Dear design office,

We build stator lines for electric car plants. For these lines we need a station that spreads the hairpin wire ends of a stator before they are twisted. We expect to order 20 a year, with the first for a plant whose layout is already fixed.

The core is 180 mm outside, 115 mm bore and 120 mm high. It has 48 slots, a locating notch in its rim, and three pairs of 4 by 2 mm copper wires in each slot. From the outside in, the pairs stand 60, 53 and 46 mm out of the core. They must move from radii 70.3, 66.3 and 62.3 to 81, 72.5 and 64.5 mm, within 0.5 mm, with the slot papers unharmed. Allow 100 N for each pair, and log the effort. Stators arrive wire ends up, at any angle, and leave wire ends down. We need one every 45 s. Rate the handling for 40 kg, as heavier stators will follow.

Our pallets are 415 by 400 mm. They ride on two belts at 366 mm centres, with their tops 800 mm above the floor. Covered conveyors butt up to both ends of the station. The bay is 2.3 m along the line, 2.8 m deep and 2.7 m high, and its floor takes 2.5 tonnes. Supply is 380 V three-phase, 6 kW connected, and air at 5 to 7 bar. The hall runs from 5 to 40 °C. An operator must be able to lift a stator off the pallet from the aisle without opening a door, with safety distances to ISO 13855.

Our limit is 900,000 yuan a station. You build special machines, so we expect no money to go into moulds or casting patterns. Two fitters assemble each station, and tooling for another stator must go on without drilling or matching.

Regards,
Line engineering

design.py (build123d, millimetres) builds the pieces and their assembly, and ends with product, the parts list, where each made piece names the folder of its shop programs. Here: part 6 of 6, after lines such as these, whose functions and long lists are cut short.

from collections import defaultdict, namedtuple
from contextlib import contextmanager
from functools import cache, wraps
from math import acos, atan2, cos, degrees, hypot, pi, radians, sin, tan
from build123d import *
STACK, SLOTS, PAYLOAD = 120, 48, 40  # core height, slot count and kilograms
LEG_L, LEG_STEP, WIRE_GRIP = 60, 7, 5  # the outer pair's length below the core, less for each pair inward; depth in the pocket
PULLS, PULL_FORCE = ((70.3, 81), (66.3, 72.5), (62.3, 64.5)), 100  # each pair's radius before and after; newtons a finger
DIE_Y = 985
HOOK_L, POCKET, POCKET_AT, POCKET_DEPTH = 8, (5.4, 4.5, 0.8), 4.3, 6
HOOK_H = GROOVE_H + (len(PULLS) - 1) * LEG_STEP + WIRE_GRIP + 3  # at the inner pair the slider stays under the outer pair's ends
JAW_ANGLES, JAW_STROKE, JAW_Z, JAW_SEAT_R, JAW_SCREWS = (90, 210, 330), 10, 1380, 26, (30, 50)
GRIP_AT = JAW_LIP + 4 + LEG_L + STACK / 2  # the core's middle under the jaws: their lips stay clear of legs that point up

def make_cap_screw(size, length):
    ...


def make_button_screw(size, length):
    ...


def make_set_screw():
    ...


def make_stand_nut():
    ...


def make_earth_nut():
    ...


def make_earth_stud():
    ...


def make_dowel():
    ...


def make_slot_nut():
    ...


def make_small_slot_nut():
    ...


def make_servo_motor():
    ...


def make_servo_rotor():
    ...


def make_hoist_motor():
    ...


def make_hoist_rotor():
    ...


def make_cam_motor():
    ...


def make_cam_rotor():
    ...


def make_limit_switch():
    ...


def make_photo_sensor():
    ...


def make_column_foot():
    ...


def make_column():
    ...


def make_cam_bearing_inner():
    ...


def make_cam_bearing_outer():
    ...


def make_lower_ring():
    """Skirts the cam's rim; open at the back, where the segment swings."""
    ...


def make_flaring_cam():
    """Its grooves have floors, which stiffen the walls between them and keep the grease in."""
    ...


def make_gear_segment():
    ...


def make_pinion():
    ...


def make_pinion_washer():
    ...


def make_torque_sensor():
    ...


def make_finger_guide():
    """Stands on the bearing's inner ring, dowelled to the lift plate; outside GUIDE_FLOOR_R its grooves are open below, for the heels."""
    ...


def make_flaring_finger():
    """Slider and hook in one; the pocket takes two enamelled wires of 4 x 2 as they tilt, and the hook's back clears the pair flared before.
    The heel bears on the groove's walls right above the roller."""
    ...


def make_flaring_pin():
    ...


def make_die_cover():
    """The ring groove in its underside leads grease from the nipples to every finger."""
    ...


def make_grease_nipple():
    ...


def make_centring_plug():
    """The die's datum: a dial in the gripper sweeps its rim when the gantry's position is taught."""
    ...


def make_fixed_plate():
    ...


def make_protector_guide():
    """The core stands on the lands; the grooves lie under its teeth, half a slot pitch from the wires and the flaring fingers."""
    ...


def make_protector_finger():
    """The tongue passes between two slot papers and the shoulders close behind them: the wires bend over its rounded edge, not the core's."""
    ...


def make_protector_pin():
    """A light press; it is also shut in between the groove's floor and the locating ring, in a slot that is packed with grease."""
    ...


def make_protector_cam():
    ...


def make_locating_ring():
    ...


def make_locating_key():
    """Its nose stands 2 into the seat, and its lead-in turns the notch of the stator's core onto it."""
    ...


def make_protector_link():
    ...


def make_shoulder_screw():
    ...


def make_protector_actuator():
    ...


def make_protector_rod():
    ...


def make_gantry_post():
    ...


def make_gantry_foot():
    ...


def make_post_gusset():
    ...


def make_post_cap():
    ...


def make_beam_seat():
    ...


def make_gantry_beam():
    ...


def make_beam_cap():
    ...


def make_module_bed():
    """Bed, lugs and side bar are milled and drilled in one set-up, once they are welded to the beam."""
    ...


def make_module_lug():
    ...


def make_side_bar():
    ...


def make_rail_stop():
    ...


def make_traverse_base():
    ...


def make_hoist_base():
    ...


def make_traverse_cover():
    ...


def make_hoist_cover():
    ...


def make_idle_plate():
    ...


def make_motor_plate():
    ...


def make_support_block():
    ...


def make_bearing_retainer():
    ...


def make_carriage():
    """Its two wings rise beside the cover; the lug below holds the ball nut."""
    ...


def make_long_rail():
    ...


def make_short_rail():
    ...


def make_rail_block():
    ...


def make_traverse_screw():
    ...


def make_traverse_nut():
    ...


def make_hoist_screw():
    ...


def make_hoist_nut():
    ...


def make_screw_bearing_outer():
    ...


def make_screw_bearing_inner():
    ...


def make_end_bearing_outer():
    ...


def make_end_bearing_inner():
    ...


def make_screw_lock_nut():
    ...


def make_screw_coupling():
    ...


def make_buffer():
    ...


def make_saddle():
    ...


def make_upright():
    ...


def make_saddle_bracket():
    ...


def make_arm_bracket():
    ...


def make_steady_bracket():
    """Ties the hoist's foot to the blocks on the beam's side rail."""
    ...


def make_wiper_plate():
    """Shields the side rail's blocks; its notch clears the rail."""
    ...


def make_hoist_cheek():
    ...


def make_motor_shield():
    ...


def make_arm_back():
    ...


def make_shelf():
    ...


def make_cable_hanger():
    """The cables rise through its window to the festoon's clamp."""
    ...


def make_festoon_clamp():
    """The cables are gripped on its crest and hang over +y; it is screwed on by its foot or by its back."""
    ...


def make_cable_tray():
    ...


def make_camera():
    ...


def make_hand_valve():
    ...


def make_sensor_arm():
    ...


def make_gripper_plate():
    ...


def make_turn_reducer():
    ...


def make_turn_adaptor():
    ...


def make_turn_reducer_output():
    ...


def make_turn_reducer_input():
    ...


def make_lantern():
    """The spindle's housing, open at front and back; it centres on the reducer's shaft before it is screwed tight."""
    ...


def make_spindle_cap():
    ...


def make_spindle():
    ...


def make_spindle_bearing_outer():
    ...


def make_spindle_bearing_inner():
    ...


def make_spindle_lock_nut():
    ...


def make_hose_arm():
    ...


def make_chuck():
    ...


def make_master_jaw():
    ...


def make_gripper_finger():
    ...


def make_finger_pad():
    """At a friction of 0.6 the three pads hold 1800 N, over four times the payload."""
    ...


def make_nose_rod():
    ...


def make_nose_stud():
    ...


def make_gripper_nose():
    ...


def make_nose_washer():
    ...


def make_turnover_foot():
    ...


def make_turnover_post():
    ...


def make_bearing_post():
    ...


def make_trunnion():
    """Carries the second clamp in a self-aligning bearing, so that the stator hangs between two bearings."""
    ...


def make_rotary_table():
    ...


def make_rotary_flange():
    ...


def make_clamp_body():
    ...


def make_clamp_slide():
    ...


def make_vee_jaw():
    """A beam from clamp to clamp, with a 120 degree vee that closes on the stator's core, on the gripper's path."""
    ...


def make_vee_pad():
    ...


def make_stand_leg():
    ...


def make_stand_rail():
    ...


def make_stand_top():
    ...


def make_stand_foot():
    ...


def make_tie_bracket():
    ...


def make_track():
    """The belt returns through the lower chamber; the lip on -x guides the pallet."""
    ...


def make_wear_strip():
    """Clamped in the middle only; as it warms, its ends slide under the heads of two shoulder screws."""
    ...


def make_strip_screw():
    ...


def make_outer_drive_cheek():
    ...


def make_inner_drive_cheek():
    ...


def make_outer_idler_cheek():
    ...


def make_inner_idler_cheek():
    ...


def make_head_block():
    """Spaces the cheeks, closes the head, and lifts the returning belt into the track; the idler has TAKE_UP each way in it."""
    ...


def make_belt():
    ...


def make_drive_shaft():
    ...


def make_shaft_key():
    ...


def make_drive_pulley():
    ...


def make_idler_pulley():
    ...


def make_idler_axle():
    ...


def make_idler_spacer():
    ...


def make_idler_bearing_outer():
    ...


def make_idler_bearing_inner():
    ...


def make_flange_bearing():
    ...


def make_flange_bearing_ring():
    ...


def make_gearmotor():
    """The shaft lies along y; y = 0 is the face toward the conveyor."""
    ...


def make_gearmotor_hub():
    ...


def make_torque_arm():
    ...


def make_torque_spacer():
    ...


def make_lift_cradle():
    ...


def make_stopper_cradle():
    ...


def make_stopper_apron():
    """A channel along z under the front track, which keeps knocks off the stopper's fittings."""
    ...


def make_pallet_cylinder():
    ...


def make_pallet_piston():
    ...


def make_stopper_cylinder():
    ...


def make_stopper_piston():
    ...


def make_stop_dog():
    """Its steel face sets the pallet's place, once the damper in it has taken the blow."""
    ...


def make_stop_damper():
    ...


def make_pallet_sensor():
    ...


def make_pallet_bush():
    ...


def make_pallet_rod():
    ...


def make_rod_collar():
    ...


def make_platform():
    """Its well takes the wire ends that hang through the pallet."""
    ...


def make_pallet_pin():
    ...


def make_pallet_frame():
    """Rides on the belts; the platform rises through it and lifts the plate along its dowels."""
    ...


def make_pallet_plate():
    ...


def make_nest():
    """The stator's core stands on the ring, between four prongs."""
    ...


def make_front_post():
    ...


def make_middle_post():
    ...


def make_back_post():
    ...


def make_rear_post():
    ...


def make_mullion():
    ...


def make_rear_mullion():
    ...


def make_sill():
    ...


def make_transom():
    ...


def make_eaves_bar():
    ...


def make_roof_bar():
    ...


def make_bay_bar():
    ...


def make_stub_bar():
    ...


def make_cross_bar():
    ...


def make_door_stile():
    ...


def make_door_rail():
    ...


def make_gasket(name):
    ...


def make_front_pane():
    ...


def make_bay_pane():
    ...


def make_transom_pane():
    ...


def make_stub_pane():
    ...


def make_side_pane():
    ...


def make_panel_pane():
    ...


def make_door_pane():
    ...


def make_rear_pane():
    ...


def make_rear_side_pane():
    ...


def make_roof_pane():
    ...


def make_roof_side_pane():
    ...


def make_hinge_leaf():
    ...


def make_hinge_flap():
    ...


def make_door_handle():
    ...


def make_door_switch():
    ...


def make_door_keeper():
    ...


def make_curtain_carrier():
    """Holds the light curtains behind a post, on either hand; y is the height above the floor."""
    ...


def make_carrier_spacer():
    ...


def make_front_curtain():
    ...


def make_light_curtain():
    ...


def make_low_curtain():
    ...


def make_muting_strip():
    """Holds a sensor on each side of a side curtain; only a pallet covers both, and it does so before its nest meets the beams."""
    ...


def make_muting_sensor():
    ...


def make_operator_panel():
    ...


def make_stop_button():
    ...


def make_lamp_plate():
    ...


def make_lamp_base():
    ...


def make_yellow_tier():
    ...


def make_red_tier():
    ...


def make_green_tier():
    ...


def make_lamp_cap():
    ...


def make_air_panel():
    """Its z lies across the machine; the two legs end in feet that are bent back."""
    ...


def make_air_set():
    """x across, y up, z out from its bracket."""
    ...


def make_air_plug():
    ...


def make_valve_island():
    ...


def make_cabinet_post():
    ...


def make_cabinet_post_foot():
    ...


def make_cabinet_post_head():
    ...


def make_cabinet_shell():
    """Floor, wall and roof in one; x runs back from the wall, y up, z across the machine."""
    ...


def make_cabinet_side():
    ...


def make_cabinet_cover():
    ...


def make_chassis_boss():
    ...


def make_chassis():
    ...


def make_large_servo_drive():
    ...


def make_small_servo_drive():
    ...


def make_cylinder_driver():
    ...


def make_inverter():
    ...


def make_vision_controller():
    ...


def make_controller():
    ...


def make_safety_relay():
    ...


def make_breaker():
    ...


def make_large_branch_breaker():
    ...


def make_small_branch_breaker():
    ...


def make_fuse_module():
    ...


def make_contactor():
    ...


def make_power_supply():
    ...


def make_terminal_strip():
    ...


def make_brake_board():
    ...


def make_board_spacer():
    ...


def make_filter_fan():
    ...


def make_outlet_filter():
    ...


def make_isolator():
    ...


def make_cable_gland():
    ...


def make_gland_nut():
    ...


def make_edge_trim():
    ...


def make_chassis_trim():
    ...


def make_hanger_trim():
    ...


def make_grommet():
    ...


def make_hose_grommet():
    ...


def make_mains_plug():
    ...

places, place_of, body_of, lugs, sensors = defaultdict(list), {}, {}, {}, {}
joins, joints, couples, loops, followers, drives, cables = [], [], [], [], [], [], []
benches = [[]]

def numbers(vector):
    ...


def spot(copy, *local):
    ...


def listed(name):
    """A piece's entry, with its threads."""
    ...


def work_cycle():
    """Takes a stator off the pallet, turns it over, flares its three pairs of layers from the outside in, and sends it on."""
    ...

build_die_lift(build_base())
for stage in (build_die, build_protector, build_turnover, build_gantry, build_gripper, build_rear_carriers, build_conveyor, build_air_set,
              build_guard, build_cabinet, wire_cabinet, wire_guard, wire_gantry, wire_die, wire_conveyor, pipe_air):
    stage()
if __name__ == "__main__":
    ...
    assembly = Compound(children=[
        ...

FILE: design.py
        *[at * make_torque_sensor() for at in places["Torque sensor"]],  # Torque sensor
        *[at * make_cam_motor() for at in places["Cam motor"]],  # Cam motor
        *[at * make_cam_rotor() for at in places["Cam rotor"]],  # Cam rotor
        *[at * make_lower_ring() for at in places["Lower ring"]],  # Lower ring
        *[at * make_cam_bearing_inner() for at in places["Cam bearing inner"]],  # Cam bearing inner
        *[at * make_cam_bearing_outer() for at in places["Cam bearing outer"]],  # Cam bearing outer
        *[at * make_flaring_cam() for at in places["Flaring cam"]],  # Flaring cam
        *[at * make_gear_segment() for at in places["Gear segment"]],  # Gear segment
        *[at * make_dowel() for at in places["Dowel"]],  # Dowel
        *[at * make_pinion() for at in places["Pinion"]],  # Pinion
        *[at * make_pinion_washer() for at in places["Pinion washer"]],  # Pinion washer
        *[at * make_finger_guide() for at in places["Finger guide"]],  # Finger guide
        *[at * make_centring_plug() for at in places["Centring plug"]],  # Centring plug
        *[at * make_flaring_finger() for at in places["Flaring finger"]],  # Flaring finger
        *[at * make_flaring_pin() for at in places["Flaring pin"]],  # Flaring pin
        *[at * make_die_cover() for at in places["Die cover"]],  # Die cover
        *[at * make_grease_nipple() for at in places["Grease nipple"]],  # Grease nipple
        *[at * make_column_foot() for at in places["Column foot"]],  # Column foot
        *[at * make_column() for at in places["Column"]],  # Column
        *[at * make_fixed_plate() for at in places["Fixed plate"]],  # Fixed plate
        *[at * make_protector_guide() for at in places["Protector guide"]],  # Protector guide
        *[at * make_protector_finger() for at in places["Protector finger"]],  # Protector finger
        *[at * make_protector_pin() for at in places["Protector pin"]],  # Protector pin
        *[at * make_protector_cam() for at in places["Protector cam"]],  # Protector cam
        *[at * make_locating_ring() for at in places["Locating ring"]],  # Locating ring
        *[at * make_locating_key() for at in places["Locating key"]],  # Locating key
        *[at * make_photo_sensor() for at in places["Photo sensor"]],  # Photo sensor
        *[at * make_protector_actuator() for at in places["Protector actuator"]],  # Protector actuator
        *[at * make_protector_rod() for at in places["Protector rod"]],  # Protector rod
        *[at * make_protector_link() for at in places["Protector link"]],  # Protector link
        *[at * make_shoulder_screw() for at in places["Shoulder screw"]],  # Shoulder screw
        *[at * make_turnover_foot() for at in places["Turnover foot"]],  # Turnover foot
        *[at * make_turnover_post() for at in places["Turnover post"]],  # Turnover post
        *[at * make_rotary_table() for at in places["Rotary table"]],  # Rotary table
        *[at * make_rotary_flange() for at in places["Rotary flange"]],  # Rotary flange
        *[at * make_clamp_body() for at in places["Clamp body"]],  # Clamp body
        *[at * make_clamp_slide() for at in places["Clamp slide"]],  # Clamp slide
        *[at * make_bearing_post() for at in places["Bearing post"]],  # Bearing post
        *[at * make_flange_bearing() for at in places["Flange bearing"]],  # Flange bearing
        *[at * make_flange_bearing_ring() for at in places["Flange bearing ring"]],  # Flange bearing ring
        *[at * make_trunnion() for at in places["Trunnion"]],  # Trunnion
        *[at * make_vee_jaw() for at in places["Vee jaw"]],  # Vee jaw
        *[at * make_vee_pad() for at in places["Vee pad"]],  # Vee pad
        *[at * make_gantry_foot() for at in places["Gantry foot"]],  # Gantry foot
        *[at * make_gantry_post() for at in places["Gantry post"]],  # Gantry post
        *[at * make_post_gusset() for at in places["Post gusset"]],  # Post gusset
        *[at * make_post_cap() for at in places["Post cap"]],  # Post cap
        *[at * make_gantry_beam() for at in places["Gantry beam"]],  # Gantry beam
        *[at * make_beam_cap() for at in places["Beam cap"]],  # Beam cap
        *[at * make_beam_seat() for at in places["Beam seat"]],  # Beam seat
        *[at * make_module_bed() for at in places["Module bed"]],  # Module bed
        *[at * make_module_lug() for at in places["Module lug"]],  # Module lug
        *[at * make_side_bar() for at in places["Side bar"]],  # Side bar
        *[at * make_long_rail() for at in places["Long rail"]],  # Long rail
        *[at * make_rail_block() for at in places["Rail block"]],  # Rail block
        *[at * make_rail_stop() for at in places["Rail stop"]],  # Rail stop
        *[at * make_traverse_base() for at in places["Traverse base"]],  # Traverse base
        *[at * make_limit_switch() for at in places["Limit switch"]],  # Limit switch
        *[at * make_carriage() for at in places["Carriage"]],  # Carriage
        *[at * make_traverse_screw() for at in places["Traverse screw"]],  # Traverse screw
        *[at * make_traverse_nut() for at in places["Traverse nut"]],  # Traverse nut
        *[at * make_support_block() for at in places["Support block"]],  # Support block
        *[at * make_buffer() for at in places["Buffer"]],  # Buffer
        *[at * make_screw_bearing_outer() for at in places["Screw bearing outer"]],  # Screw bearing outer
        *[at * make_screw_bearing_inner() for at in places["Screw bearing inner"]],  # Screw bearing inner
        *[at * make_screw_lock_nut() for at in places["Screw lock nut"]],  # Screw lock nut
        *[at * make_bearing_retainer() for at in places["Bearing retainer"]],  # Bearing retainer
        *[at * make_screw_coupling() for at in places["Screw coupling"]],  # Screw coupling
        *[at * make_end_bearing_outer() for at in places["End bearing outer"]],  # End bearing outer
        *[at * make_end_bearing_inner() for at in places["End bearing inner"]],  # End bearing inner
        *[at * make_idle_plate() for at in places["Idle plate"]],  # Idle plate
        *[at * make_motor_plate() for at in places["Motor plate"]],  # Motor plate
        *[at * make_servo_motor() for at in places["Servo motor"]],  # Servo motor
        *[at * make_servo_rotor() for at in places["Servo rotor"]],  # Servo rotor
        *[at * make_traverse_cover() for at in places["Traverse cover"]],  # Traverse cover
        *[at * make_saddle() for at in places["Saddle"]],  # Saddle
        *[at * make_saddle_bracket() for at in places["Saddle bracket"]],  # Saddle bracket
        *[at * make_upright() for at in places["Upright"]],  # Upright
        *[at * make_cable_hanger() for at in places["Cable hanger"]],  # Cable hanger
        *[at * make_hanger_trim() for at in places["Hanger trim"]],  # Hanger trim
        *[at * make_festoon_clamp() for at in places["Festoon clamp"]],  # Festoon clamp
        *[at * make_steady_bracket() for at in places["Steady bracket"]],  # Steady bracket
        *[at * make_wiper_plate() for at in places["Wiper plate"]],  # Wiper plate
        *[at * make_hoist_base() for at in places["Hoist base"]],  # Hoist base
        *[at * make_short_rail() for at in places["Short rail"]],  # Short rail
        *[at * make_hoist_screw() for at in places["Hoist screw"]],  # Hoist screw
        *[at * make_hoist_nut() for at in places["Hoist nut"]],  # Hoist nut
        *[at * make_hoist_motor() for at in places["Hoist motor"]],  # Hoist motor
        *[at * make_hoist_rotor() for at in places["Hoist rotor"]],  # Hoist rotor
        *[at * make_hoist_cover() for at in places["Hoist cover"]],  # Hoist cover
        *[at * make_hoist_cheek() for at in places["Hoist cheek"]],  # Hoist cheek
        *[at * make_motor_shield() for at in places["Motor shield"]],  # Motor shield
        *[at * make_shelf() for at in places["Shelf"]],  # Shelf
        *[at * make_arm_bracket() for at in places["Arm bracket"]],  # Arm bracket
        *[at * make_arm_back() for at in places["Arm back"]],  # Arm back
        *[at * make_camera() for at in places["Camera"]],  # Camera
        *[at * make_cable_tray() for at in places["Cable tray"]],  # Cable tray
        *[at * make_gripper_plate() for at in places["Gripper plate"]],  # Gripper plate
        *[at * make_turn_reducer_output() for at in places["Turn reducer output"]],  # Turn reducer output
        *[at * make_turn_reducer_input() for at in places["Turn reducer input"]],  # Turn reducer input
        *[at * make_turn_reducer() for at in places["Turn reducer"]],  # Turn reducer
        *[at * make_turn_adaptor() for at in places["Turn adaptor"]],  # Turn adaptor
        *[at * make_lantern() for at in places["Lantern"]],  # Lantern
        *[at * make_spindle_bearing_outer() for at in places["Spindle bearing outer"]],  # Spindle bearing outer
        *[at * make_spindle_bearing_inner() for at in places["Spindle bearing inner"]],  # Spindle bearing inner
        *[at * make_spindle_cap() for at in places["Spindle cap"]],  # Spindle cap
        *[at * make_spindle() for at in places["Spindle"]],  # Spindle
        *[at * make_spindle_lock_nut() for at in places["Spindle lock nut"]],  # Spindle lock nut
        *[at * make_set_screw() for at in places["Set screw"]],  # Set screw
        *[at * make_chuck() for at in places["Chuck"]],  # Chuck
        *[at * make_master_jaw() for at in places["Master jaw"]],  # Master jaw
        *[at * make_nose_stud() for at in places["Nose stud"]],  # Nose stud
        *[at * make_nose_rod() for at in places["Nose rod"]],  # Nose rod
        *[at * make_gripper_finger() for at in places["Gripper finger"]],  # Gripper finger
        *[at * make_finger_pad() for at in places["Finger pad"]],  # Finger pad
        *[at * make_gripper_nose() for at in places["Gripper nose"]],  # Gripper nose
        *[at * make_nose_washer() for at in places["Nose washer"]],  # Nose washer
        *[at * make_hose_arm() for at in places["Hose arm"]],  # Hose arm
        *[at * make_hand_valve() for at in places["Hand valve"]],  # Hand valve
        *[at * make_sensor_arm() for at in places["Sensor arm"]],  # Sensor arm
        *[at * make_carrier_spacer() for at in places["Carrier spacer"]],  # Carrier spacer
        *[at * make_curtain_carrier() for at in places["Curtain carrier"]],  # Curtain carrier
        *[at * make_low_curtain() for at in places["Low curtain"]],  # Low curtain
        *[at * make_stand_rail() for at in places["Stand rail"]],  # Stand rail
        *[at * make_stand_leg() for at in places["Stand leg"]],  # Stand leg
        *[at * make_small_slot_nut() for at in places["Small slot nut"]],  # Small slot nut
        *[at * make_stand_foot() for at in places["Stand foot"]],  # Stand foot
        *[at * make_stand_nut() for at in places["Stand nut"]],  # Stand nut
        *[at * make_stand_top() for at in places["Stand top"]],  # Stand top
        *[at * make_muting_strip() for at in places["Muting strip"]],  # Muting strip
        *[at * make_muting_sensor() for at in places["Muting sensor"]],  # Muting sensor
        *[at * make_track() for at in places["Track"]],  # Track
        *[at * make_slot_nut() for at in places["Slot nut"]],  # Slot nut
        *[at * make_wear_strip() for at in places["Wear strip"]],  # Wear strip
        *[at * make_strip_screw() for at in places["Strip screw"]],  # Strip screw
        *[at * make_stopper_cradle() for at in places["Stopper cradle"]],  # Stopper cradle
        *[at * make_stopper_cylinder() for at in places["Stopper cylinder"]],  # Stopper cylinder
        *[at * make_stopper_piston() for at in places["Stopper piston"]],  # Stopper piston
        *[at * make_pallet_sensor() for at in places["Pallet sensor"]],  # Pallet sensor
        *[at * make_stop_dog() for at in places["Stop dog"]],  # Stop dog
        *[at * make_stop_damper() for at in places["Stop damper"]],  # Stop damper
        *[at * make_lift_cradle() for at in places["Lift cradle"]],  # Lift cradle
        *[at * make_pallet_cylinder() for at in places["Pallet cylinder"]],  # Pallet cylinder
        *[at * make_pallet_piston() for at in places["Pallet piston"]],  # Pallet piston
        *[at * make_pallet_bush() for at in places["Pallet bush"]],  # Pallet bush
        *[at * make_platform() for at in places["Platform"]],  # Platform
        *[at * make_pallet_pin() for at in places["Pallet pin"]],  # Pallet pin
        *[at * make_pallet_rod() for at in places["Pallet rod"]],  # Pallet rod
        *[at * make_rod_collar() for at in places["Rod collar"]],  # Rod collar
        *[at * make_stopper_apron() for at in places["Stopper apron"]],  # Stopper apron
        *[at * make_drive_shaft() for at in places["Drive shaft"]],  # Drive shaft
        *[at * make_inner_drive_cheek() for at in places["Inner drive cheek"]],  # Inner drive cheek
        *[at * make_shaft_key() for at in places["Shaft key"]],  # Shaft key
        *[at * make_drive_pulley() for at in places["Drive pulley"]],  # Drive pulley
        *[at * make_inner_idler_cheek() for at in places["Inner idler cheek"]],  # Inner idler cheek
        *[at * make_idler_pulley() for at in places["Idler pulley"]],  # Idler pulley
        *[at * make_idler_bearing_inner() for at in places["Idler bearing inner"]],  # Idler bearing inner
        *[at * make_idler_bearing_outer() for at in places["Idler bearing outer"]],  # Idler bearing outer
        *[at * make_idler_axle() for at in places["Idler axle"]],  # Idler axle
        *[at * make_idler_spacer() for at in places["Idler spacer"]],  # Idler spacer
        *[at * make_belt() for at in places["Belt"]],  # Belt
        *[at * make_head_block() for at in places["Head block"]],  # Head block
        *[at * make_outer_drive_cheek() for at in places["Outer drive cheek"]],  # Outer drive cheek
        *[at * make_outer_idler_cheek() for at in places["Outer idler cheek"]],  # Outer idler cheek
        *[at * make_torque_spacer() for at in places["Torque spacer"]],  # Torque spacer
        *[at * make_gearmotor() for at in places["Gearmotor"]],  # Gearmotor
        *[at * make_gearmotor_hub() for at in places["Gearmotor hub"]],  # Gearmotor hub
        *[at * make_torque_arm() for at in places["Torque arm"]],  # Torque arm
        *[at * make_tie_bracket() for at in places["Tie bracket"]],  # Tie bracket
        *[at * make_pallet_frame() for at in places["Pallet frame"]],  # Pallet frame
        *[at * make_pallet_plate() for at in places["Pallet plate"]],  # Pallet plate
        *[at * make_nest() for at in places["Nest"]],  # Nest
        *[at * make_air_panel() for at in places["Air panel"]],  # Air panel
        *[at * make_hose_grommet() for at in places["Hose grommet"]],  # Hose grommet
        *[at * make_air_set() for at in places["Air set"]],  # Air set
        *[at * make_air_plug() for at in places["Air plug"]],  # Air plug
        *[at * make_valve_island() for at in places["Valve island"]],  # Valve island
        *[at * make_cabinet_post_foot() for at in places["Cabinet post foot"]],  # Cabinet post foot
        *[at * make_cabinet_post() for at in places["Cabinet post"]],  # Cabinet post
        *[at * make_cabinet_post_head() for at in places["Cabinet post head"]],  # Cabinet post head
        *[at * make_sill() for at in places["Sill"]],  # Sill
        *[at * make_mullion() for at in places["Mullion"]],  # Mullion
        *[at * make_back_post() for at in places["Back post"]],  # Back post
        *[at * make_middle_post() for at in places["Middle post"]],  # Middle post
        *[at * make_rear_post() for at in places["Rear post"]],  # Rear post
        *[at * make_panel_pane() for at in places["Panel pane"]],  # Panel pane
        *[at * make_gasket("Side pane") for at in places["Side pane gasket"]],  # Side pane gasket
        *[at * make_stub_pane() for at in places["Stub pane"]],  # Stub pane
        *[at * make_gasket("Stub pane") for at in places["Stub pane gasket"]],  # Stub pane gasket
        *[at * make_stub_bar() for at in places["Stub bar"]],  # Stub bar
        *[at * make_transom() for at in places["Transom"]],  # Transom
        *[at * make_transom_pane() for at in places["Transom pane"]],  # Transom pane
        *[at * make_gasket("Transom pane") for at in places["Transom pane gasket"]],  # Transom pane gasket
        *[at * make_bay_bar() for at in places["Bay bar"]],  # Bay bar
        *[at * make_front_post() for at in places["Front post"]],  # Front post
        *[at * make_front_curtain() for at in places["Front curtain"]],  # Front curtain
        *[at * make_light_curtain() for at in places["Light curtain"]],  # Light curtain
        *[at * make_bay_pane() for at in places["Bay pane"]],  # Bay pane
        *[at * make_gasket("Bay pane") for at in places["Bay pane gasket"]],  # Bay pane gasket
        *[at * make_eaves_bar() for at in places["Eaves bar"]],  # Eaves bar
        *[at * make_door_switch() for at in places["Door switch"]],  # Door switch
        *[at * make_operator_panel() for at in places["Operator panel"]],  # Operator panel
        *[at * make_stop_button() for at in places["Stop button"]],  # Stop button
        *[at * make_cross_bar() for at in places["Cross bar"]],  # Cross bar
        *[at * make_front_pane() for at in places["Front pane"]],  # Front pane
        *[at * make_gasket("Front pane") for at in places["Front pane gasket"]],  # Front pane gasket
        *[at * make_roof_side_pane() for at in places["Roof side pane"]],  # Roof side pane
        *[at * make_gasket("Roof side pane") for at in places["Roof side pane gasket"]],  # Roof side pane gasket
        *[at * make_roof_bar() for at in places["Roof bar"]],  # Roof bar
        *[at * make_roof_pane() for at in places["Roof pane"]],  # Roof pane
        *[at * make_gasket("Roof pane") for at in places["Roof pane gasket"]],  # Roof pane gasket
        *[at * make_rear_side_pane() for at in places["Rear side pane"]],  # Rear side pane
        *[at * make_gasket("Rear side pane") for at in places["Rear side pane gasket"]],  # Rear side pane gasket
        *[at * make_rear_mullion() for at in places["Rear mullion"]],  # Rear mullion
        *[at * make_rear_pane() for at in places["Rear pane"]],  # Rear pane
        *[at * make_gasket("Rear pane") for at in places["Rear pane gasket"]],  # Rear pane gasket
        *[at * make_side_pane() for at in places["Side pane"]],  # Side pane
        *[at * make_door_stile() for at in places["Door stile"]],  # Door stile
        *[at * make_door_rail() for at in places["Door rail"]],  # Door rail
        *[at * make_door_pane() for at in places["Door pane"]],  # Door pane
        *[at * make_gasket("Door pane") for at in places["Door pane gasket"]],  # Door pane gasket
        *[at * make_door_handle() for at in places["Door handle"]],  # Door handle
        *[at * make_door_keeper() for at in places["Door keeper"]],  # Door keeper
        *[at * make_hinge_leaf() for at in places["Hinge leaf"]],  # Hinge leaf
        *[at * make_hinge_flap() for at in places["Hinge flap"]],  # Hinge flap
        *[at * make_lamp_plate() for at in places["Lamp plate"]],  # Lamp plate
        *[at * make_lamp_base() for at in places["Lamp base"]],  # Lamp base
        *[at * make_yellow_tier() for at in places["Yellow tier"]],  # Yellow tier
        *[at * make_red_tier() for at in places["Red tier"]],  # Red tier
        *[at * make_green_tier() for at in places["Green tier"]],  # Green tier
        *[at * make_lamp_cap() for at in places["Lamp cap"]],  # Lamp cap
        *[at * make_cabinet_shell() for at in places["Cabinet shell"]],  # Cabinet shell
        *[at * make_earth_stud() for at in places["Earth stud"]],  # Earth stud
        *[at * make_earth_nut() for at in places["Earth nut"]],  # Earth nut
        *[at * make_chassis_boss() for at in places["Chassis boss"]],  # Chassis boss
        *[at * make_cabinet_side() for at in places["Cabinet side"]],  # Cabinet side
        *[at * make_chassis() for at in places["Chassis"]],  # Chassis
        *[at * make_large_servo_drive() for at in places["Large servo drive"]],  # Large servo drive
        *[at * make_small_servo_drive() for at in places["Small servo drive"]],  # Small servo drive
        *[at * make_cylinder_driver() for at in places["Cylinder driver"]],  # Cylinder driver
        *[at * make_inverter() for at in places["Inverter"]],  # Inverter
        *[at * make_vision_controller() for at in places["Vision controller"]],  # Vision controller
        *[at * make_controller() for at in places["Controller"]],  # Controller
        *[at * make_safety_relay() for at in places["Safety relay"]],  # Safety relay
        *[at * make_breaker() for at in places["Breaker"]],  # Breaker
        *[at * make_contactor() for at in places["Contactor"]],  # Contactor
        *[at * make_power_supply() for at in places["Power supply"]],  # Power supply
        *[at * make_terminal_strip() for at in places["Terminal strip"]],  # Terminal strip
        *[at * make_fuse_module() for at in places["Fuse module"]],  # Fuse module
        *[at * make_large_branch_breaker() for at in places["Large branch breaker"]],  # Large branch breaker
        *[at * make_small_branch_breaker() for at in places["Small branch breaker"]],  # Small branch breaker
        *[at * make_board_spacer() for at in places["Board spacer"]],  # Board spacer
        *[at * make_brake_board() for at in places["Brake board"]],  # Brake board
        *[at * make_filter_fan() for at in places["Filter fan"]],  # Filter fan
        *[at * make_isolator() for at in places["Isolator"]],  # Isolator
        *[at * make_outlet_filter() for at in places["Outlet filter"]],  # Outlet filter
        *[at * make_cable_gland() for at in places["Cable gland"]],  # Cable gland
        *[at * make_gland_nut() for at in places["Gland nut"]],  # Gland nut
        *[at * make_grommet() for at in places["Grommet"]],  # Grommet
        *[at * make_edge_trim() for at in places["Edge trim"]],  # Edge trim
        *[at * make_chassis_trim() for at in places["Chassis trim"]],  # Chassis trim
        *[at * make_mains_plug() for at in places["Mains plug"]],  # Mains plug
        *[at * make_cabinet_cover() for at in places["Cabinet cover"]],  # Cabinet cover
        *[at * make_button_screw(4, 8) for at in places["Button screw M4x8"]],  # Button screw M4x8
        *[at * make_button_screw(4, 10) for at in places["Button screw M4x10"]],  # Button screw M4x10
        *[at * make_button_screw(4, 12) for at in places["Button screw M4x12"]],  # Button screw M4x12
        *[at * make_button_screw(5, 12) for at in places["Button screw M5x12"]],  # Button screw M5x12
        *[at * make_button_screw(5, 16) for at in places["Button screw M5x16"]],  # Button screw M5x16
        *[at * make_button_screw(6, 10) for at in places["Button screw M6x10"]],  # Button screw M6x10
        *[at * make_button_screw(6, 12) for at in places["Button screw M6x12"]],  # Button screw M6x12
        *[at * make_button_screw(6, 16) for at in places["Button screw M6x16"]],  # Button screw M6x16
        *[at * make_button_screw(6, 20) for at in places["Button screw M6x20"]],  # Button screw M6x20
        *[at * make_button_screw(6, 25) for at in places["Button screw M6x25"]],  # Button screw M6x25
        *[at * make_button_screw(6, 30) for at in places["Button screw M6x30"]],  # Button screw M6x30
        *[at * make_button_screw(6, 65) for at in places["Button screw M6x65"]],  # Button screw M6x65
        *[at * make_button_screw(8, 12) for at in places["Button screw M8x12"]],  # Button screw M8x12
        *[at * make_button_screw(8, 16) for at in places["Button screw M8x16"]],  # Button screw M8x16
        *[at * make_button_screw(8, 20) for at in places["Button screw M8x20"]],  # Button screw M8x20
        *[at * make_cap_screw(3, 6) for at in places["Cap screw M3x6"]],  # Cap screw M3x6
        *[at * make_cap_screw(3, 12) for at in places["Cap screw M3x12"]],  # Cap screw M3x12
        *[at * make_cap_screw(3, 16) for at in places["Cap screw M3x16"]],  # Cap screw M3x16
        *[at * make_cap_screw(3, 25) for at in places["Cap screw M3x25"]],  # Cap screw M3x25
        *[at * make_cap_screw(4, 12) for at in places["Cap screw M4x12"]],  # Cap screw M4x12
        *[at * make_cap_screw(4, 16) for at in places["Cap screw M4x16"]],  # Cap screw M4x16
        *[at * make_cap_screw(4, 25) for at in places["Cap screw M4x25"]],  # Cap screw M4x25
        *[at * make_cap_screw(4, 35) for at in places["Cap screw M4x35"]],  # Cap screw M4x35
        *[at * make_cap_screw(4, 40) for at in places["Cap screw M4x40"]],  # Cap screw M4x40
        *[at * make_cap_screw(5, 10) for at in places["Cap screw M5x10"]],  # Cap screw M5x10
        *[at * make_cap_screw(5, 16) for at in places["Cap screw M5x16"]],  # Cap screw M5x16
        *[at * make_cap_screw(5, 20) for at in places["Cap screw M5x20"]],  # Cap screw M5x20
        *[at * make_cap_screw(5, 30) for at in places["Cap screw M5x30"]],  # Cap screw M5x30
        *[at * make_cap_screw(5, 40) for at in places["Cap screw M5x40"]],  # Cap screw M5x40
        *[at * make_cap_screw(5, 65) for at in places["Cap screw M5x65"]],  # Cap screw M5x65
        *[at * make_cap_screw(5, 70) for at in places["Cap screw M5x70"]],  # Cap screw M5x70
        *[at * make_cap_screw(6, 16) for at in places["Cap screw M6x16"]],  # Cap screw M6x16
        *[at * make_cap_screw(6, 20) for at in places["Cap screw M6x20"]],  # Cap screw M6x20
        *[at * make_cap_screw(6, 25) for at in places["Cap screw M6x25"]],  # Cap screw M6x25
        *[at * make_cap_screw(6, 30) for at in places["Cap screw M6x30"]],  # Cap screw M6x30
        *[at * make_cap_screw(6, 35) for at in places["Cap screw M6x35"]],  # Cap screw M6x35
        *[at * make_cap_screw(6, 60) for at in places["Cap screw M6x60"]],  # Cap screw M6x60
        *[at * make_cap_screw(8, 16) for at in places["Cap screw M8x16"]],  # Cap screw M8x16
        *[at * make_cap_screw(8, 20) for at in places["Cap screw M8x20"]],  # Cap screw M8x20
        *[at * make_cap_screw(8, 25) for at in places["Cap screw M8x25"]],  # Cap screw M8x25
        *[at * make_cap_screw(8, 30) for at in places["Cap screw M8x30"]],  # Cap screw M8x30
        *[at * make_cap_screw(8, 35) for at in places["Cap screw M8x35"]],  # Cap screw M8x35
        *[at * make_cap_screw(8, 40) for at in places["Cap screw M8x40"]],  # Cap screw M8x40
        *[at * make_cap_screw(8, 45) for at in places["Cap screw M8x45"]],  # Cap screw M8x45
        *[at * make_cap_screw(8, 50) for at in places["Cap screw M8x50"]],  # Cap screw M8x50
        *[at * make_cap_screw(8, 60) for at in places["Cap screw M8x60"]],  # Cap screw M8x60
        *[at * make_cap_screw(8, 70) for at in places["Cap screw M8x70"]],  # Cap screw M8x70
        *[at * make_cap_screw(8, 80) for at in places["Cap screw M8x80"]],  # Cap screw M8x80
        *[at * make_cap_screw(10, 20) for at in places["Cap screw M10x20"]],  # Cap screw M10x20
        *[at * make_cap_screw(10, 25) for at in places["Cap screw M10x25"]],  # Cap screw M10x25
        *[at * make_cap_screw(10, 35) for at in places["Cap screw M10x35"]],  # Cap screw M10x35
        *[at * make_cap_screw(10, 40) for at in places["Cap screw M10x40"]],  # Cap screw M10x40
        *[at * make_cap_screw(10, 50) for at in places["Cap screw M10x50"]],  # Cap screw M10x50
        *[at * make_cap_screw(12, 25) for at in places["Cap screw M12x25"]],  # Cap screw M12x25
        *[at * make_cap_screw(12, 30) for at in places["Cap screw M12x30"]],  # Cap screw M12x30
        *[at * make_cap_screw(12, 40) for at in places["Cap screw M12x40"]],  # Cap screw M12x40
    ])

    product = {
        "name": "Hairpin stator flaring station",
        "yearly": 20,
        "pieces": {name: listed(name) for name in places},
        "bodies": {body: [copy for copy in body_of if body_of[copy] == body] for body in dict.fromkeys(body_of.values())},
        # Ranges run from stop to stop; the controller holds the hoist higher over die, pallet and turnover
        "joins": joins, "joints": joints, "couples": couples, "loops": loops, "followers": followers, "drives": drives,
        "tools": [{"on": "Chuck-1", "at": [0, DIE_Y, JAW_Z - GRIP_AT], "payload_kg": PAYLOAD}],
        "carries": [{"on": [seat_copy], "newtons": 10 * PAYLOAD} for seat_copy in ("Nest-1", "Locating ring-1")],
        # 380 V 3-phase, 32 A: plug, 5 x 4 mm2 cord, isolator, 20 A breaker, two contactors in series, terminal strip. From it, a breaker each:
        #   die lift and flaring cam, 1.5 kW, 14 A peak: 10 A, large drives 1 and 2, 4 x 1.5 mm2 and an encoder cable each, through the pedestal
        #   traverse, hoist and gripper turn, 750 W, 11 A peak: 6 A, small drives 1 to 3, the same cables, through the wall and the festoon
        #   conveyor, 250 W, 0.8 A: 6 A, inverter, 4 x 1.5 mm2 through the pedestal and under the track
        # 24 V, 20 A: power supply behind a 4 A breaker, fuse module. From it, a channel each:
        #   controller 1.3 A, fused 2 A: four limit switches, chuck and cylinder switches, torque sensor; lamp on
        #   outputs; drives, operator panel, vision controller and valve island on its bus. The island reads the pressure switch and the
        #   turnover's end switches, clamp switches and stator sensor; each hand-over waits for them
        #   vision controller and camera 2 A, fused 3 A; protector actuator 2.5 A through its driver, 6 A; cabinet fan 0.4 A, 1 A
        #   operator panel 0.5 A, fused 2 A; valve island 0.4 A, 2 A; the five servo drives' logic 2.5 A, 4 A, which stays on when the
        #   contactors drop; 2 x 0.75 mm2 to each
        #   safety relay, fused 6 A, with short-proof outputs: both stop buttons, four locking door switches, five light curtains and four
        #   muting sensors. Only the upper curtain of one side is muted, by its own two sensors; the front and the low ones never are.
        #   A trip has every drive brake at peak torque; 0.1 s later it opens their safe-torque-off inputs and drops the contactors, the brake
        #   board and the cylinder driver. The dump valve drops at once, and the doors unlock at standstill. The traverse stands 0.07 s after
        #   a beam is cut: ISO 13855 asks 140 mm, and the front curtain is 310 from the stator over the pallet. The pallet stands after
        #   0.082 s, which asks 164 mm, and its edge is 200 from the curtain. Each trip needs a reset at the operator panel
        #   brake board: die lift brake 0.8 A and hoist brake 0.5 A, each released by its drive's brake contact, 2 x 0.75 mm2
        # Earth, 6 mm2 from the terminal strip: cabinet, both covers, chassis, table, guard and conveyor; the motors through their cables
        # Air, 6 bar: plug, 10 mm hose, air set, valve island, two 6 mm hoses each to chuck, pallet lift, stopper, rotary table and turnover clamps
        "cables": cables,
        "order": benches[0],
        "show": work_cycle(),
        "spec": {"size": [2000, 2600, 2400], "volts": 380, "watts": 6000,
                 "loads": [{"on": "Flaring finger-1", "newtons": PULL_FORCE, "way": [-1, 0, 0],
                            "at": numbers(spot("Flaring finger-1", HOOK_L, 0, HOOK_H - WIRE_GRIP / 2))}],
                 "grams": 2_000_000},
    }
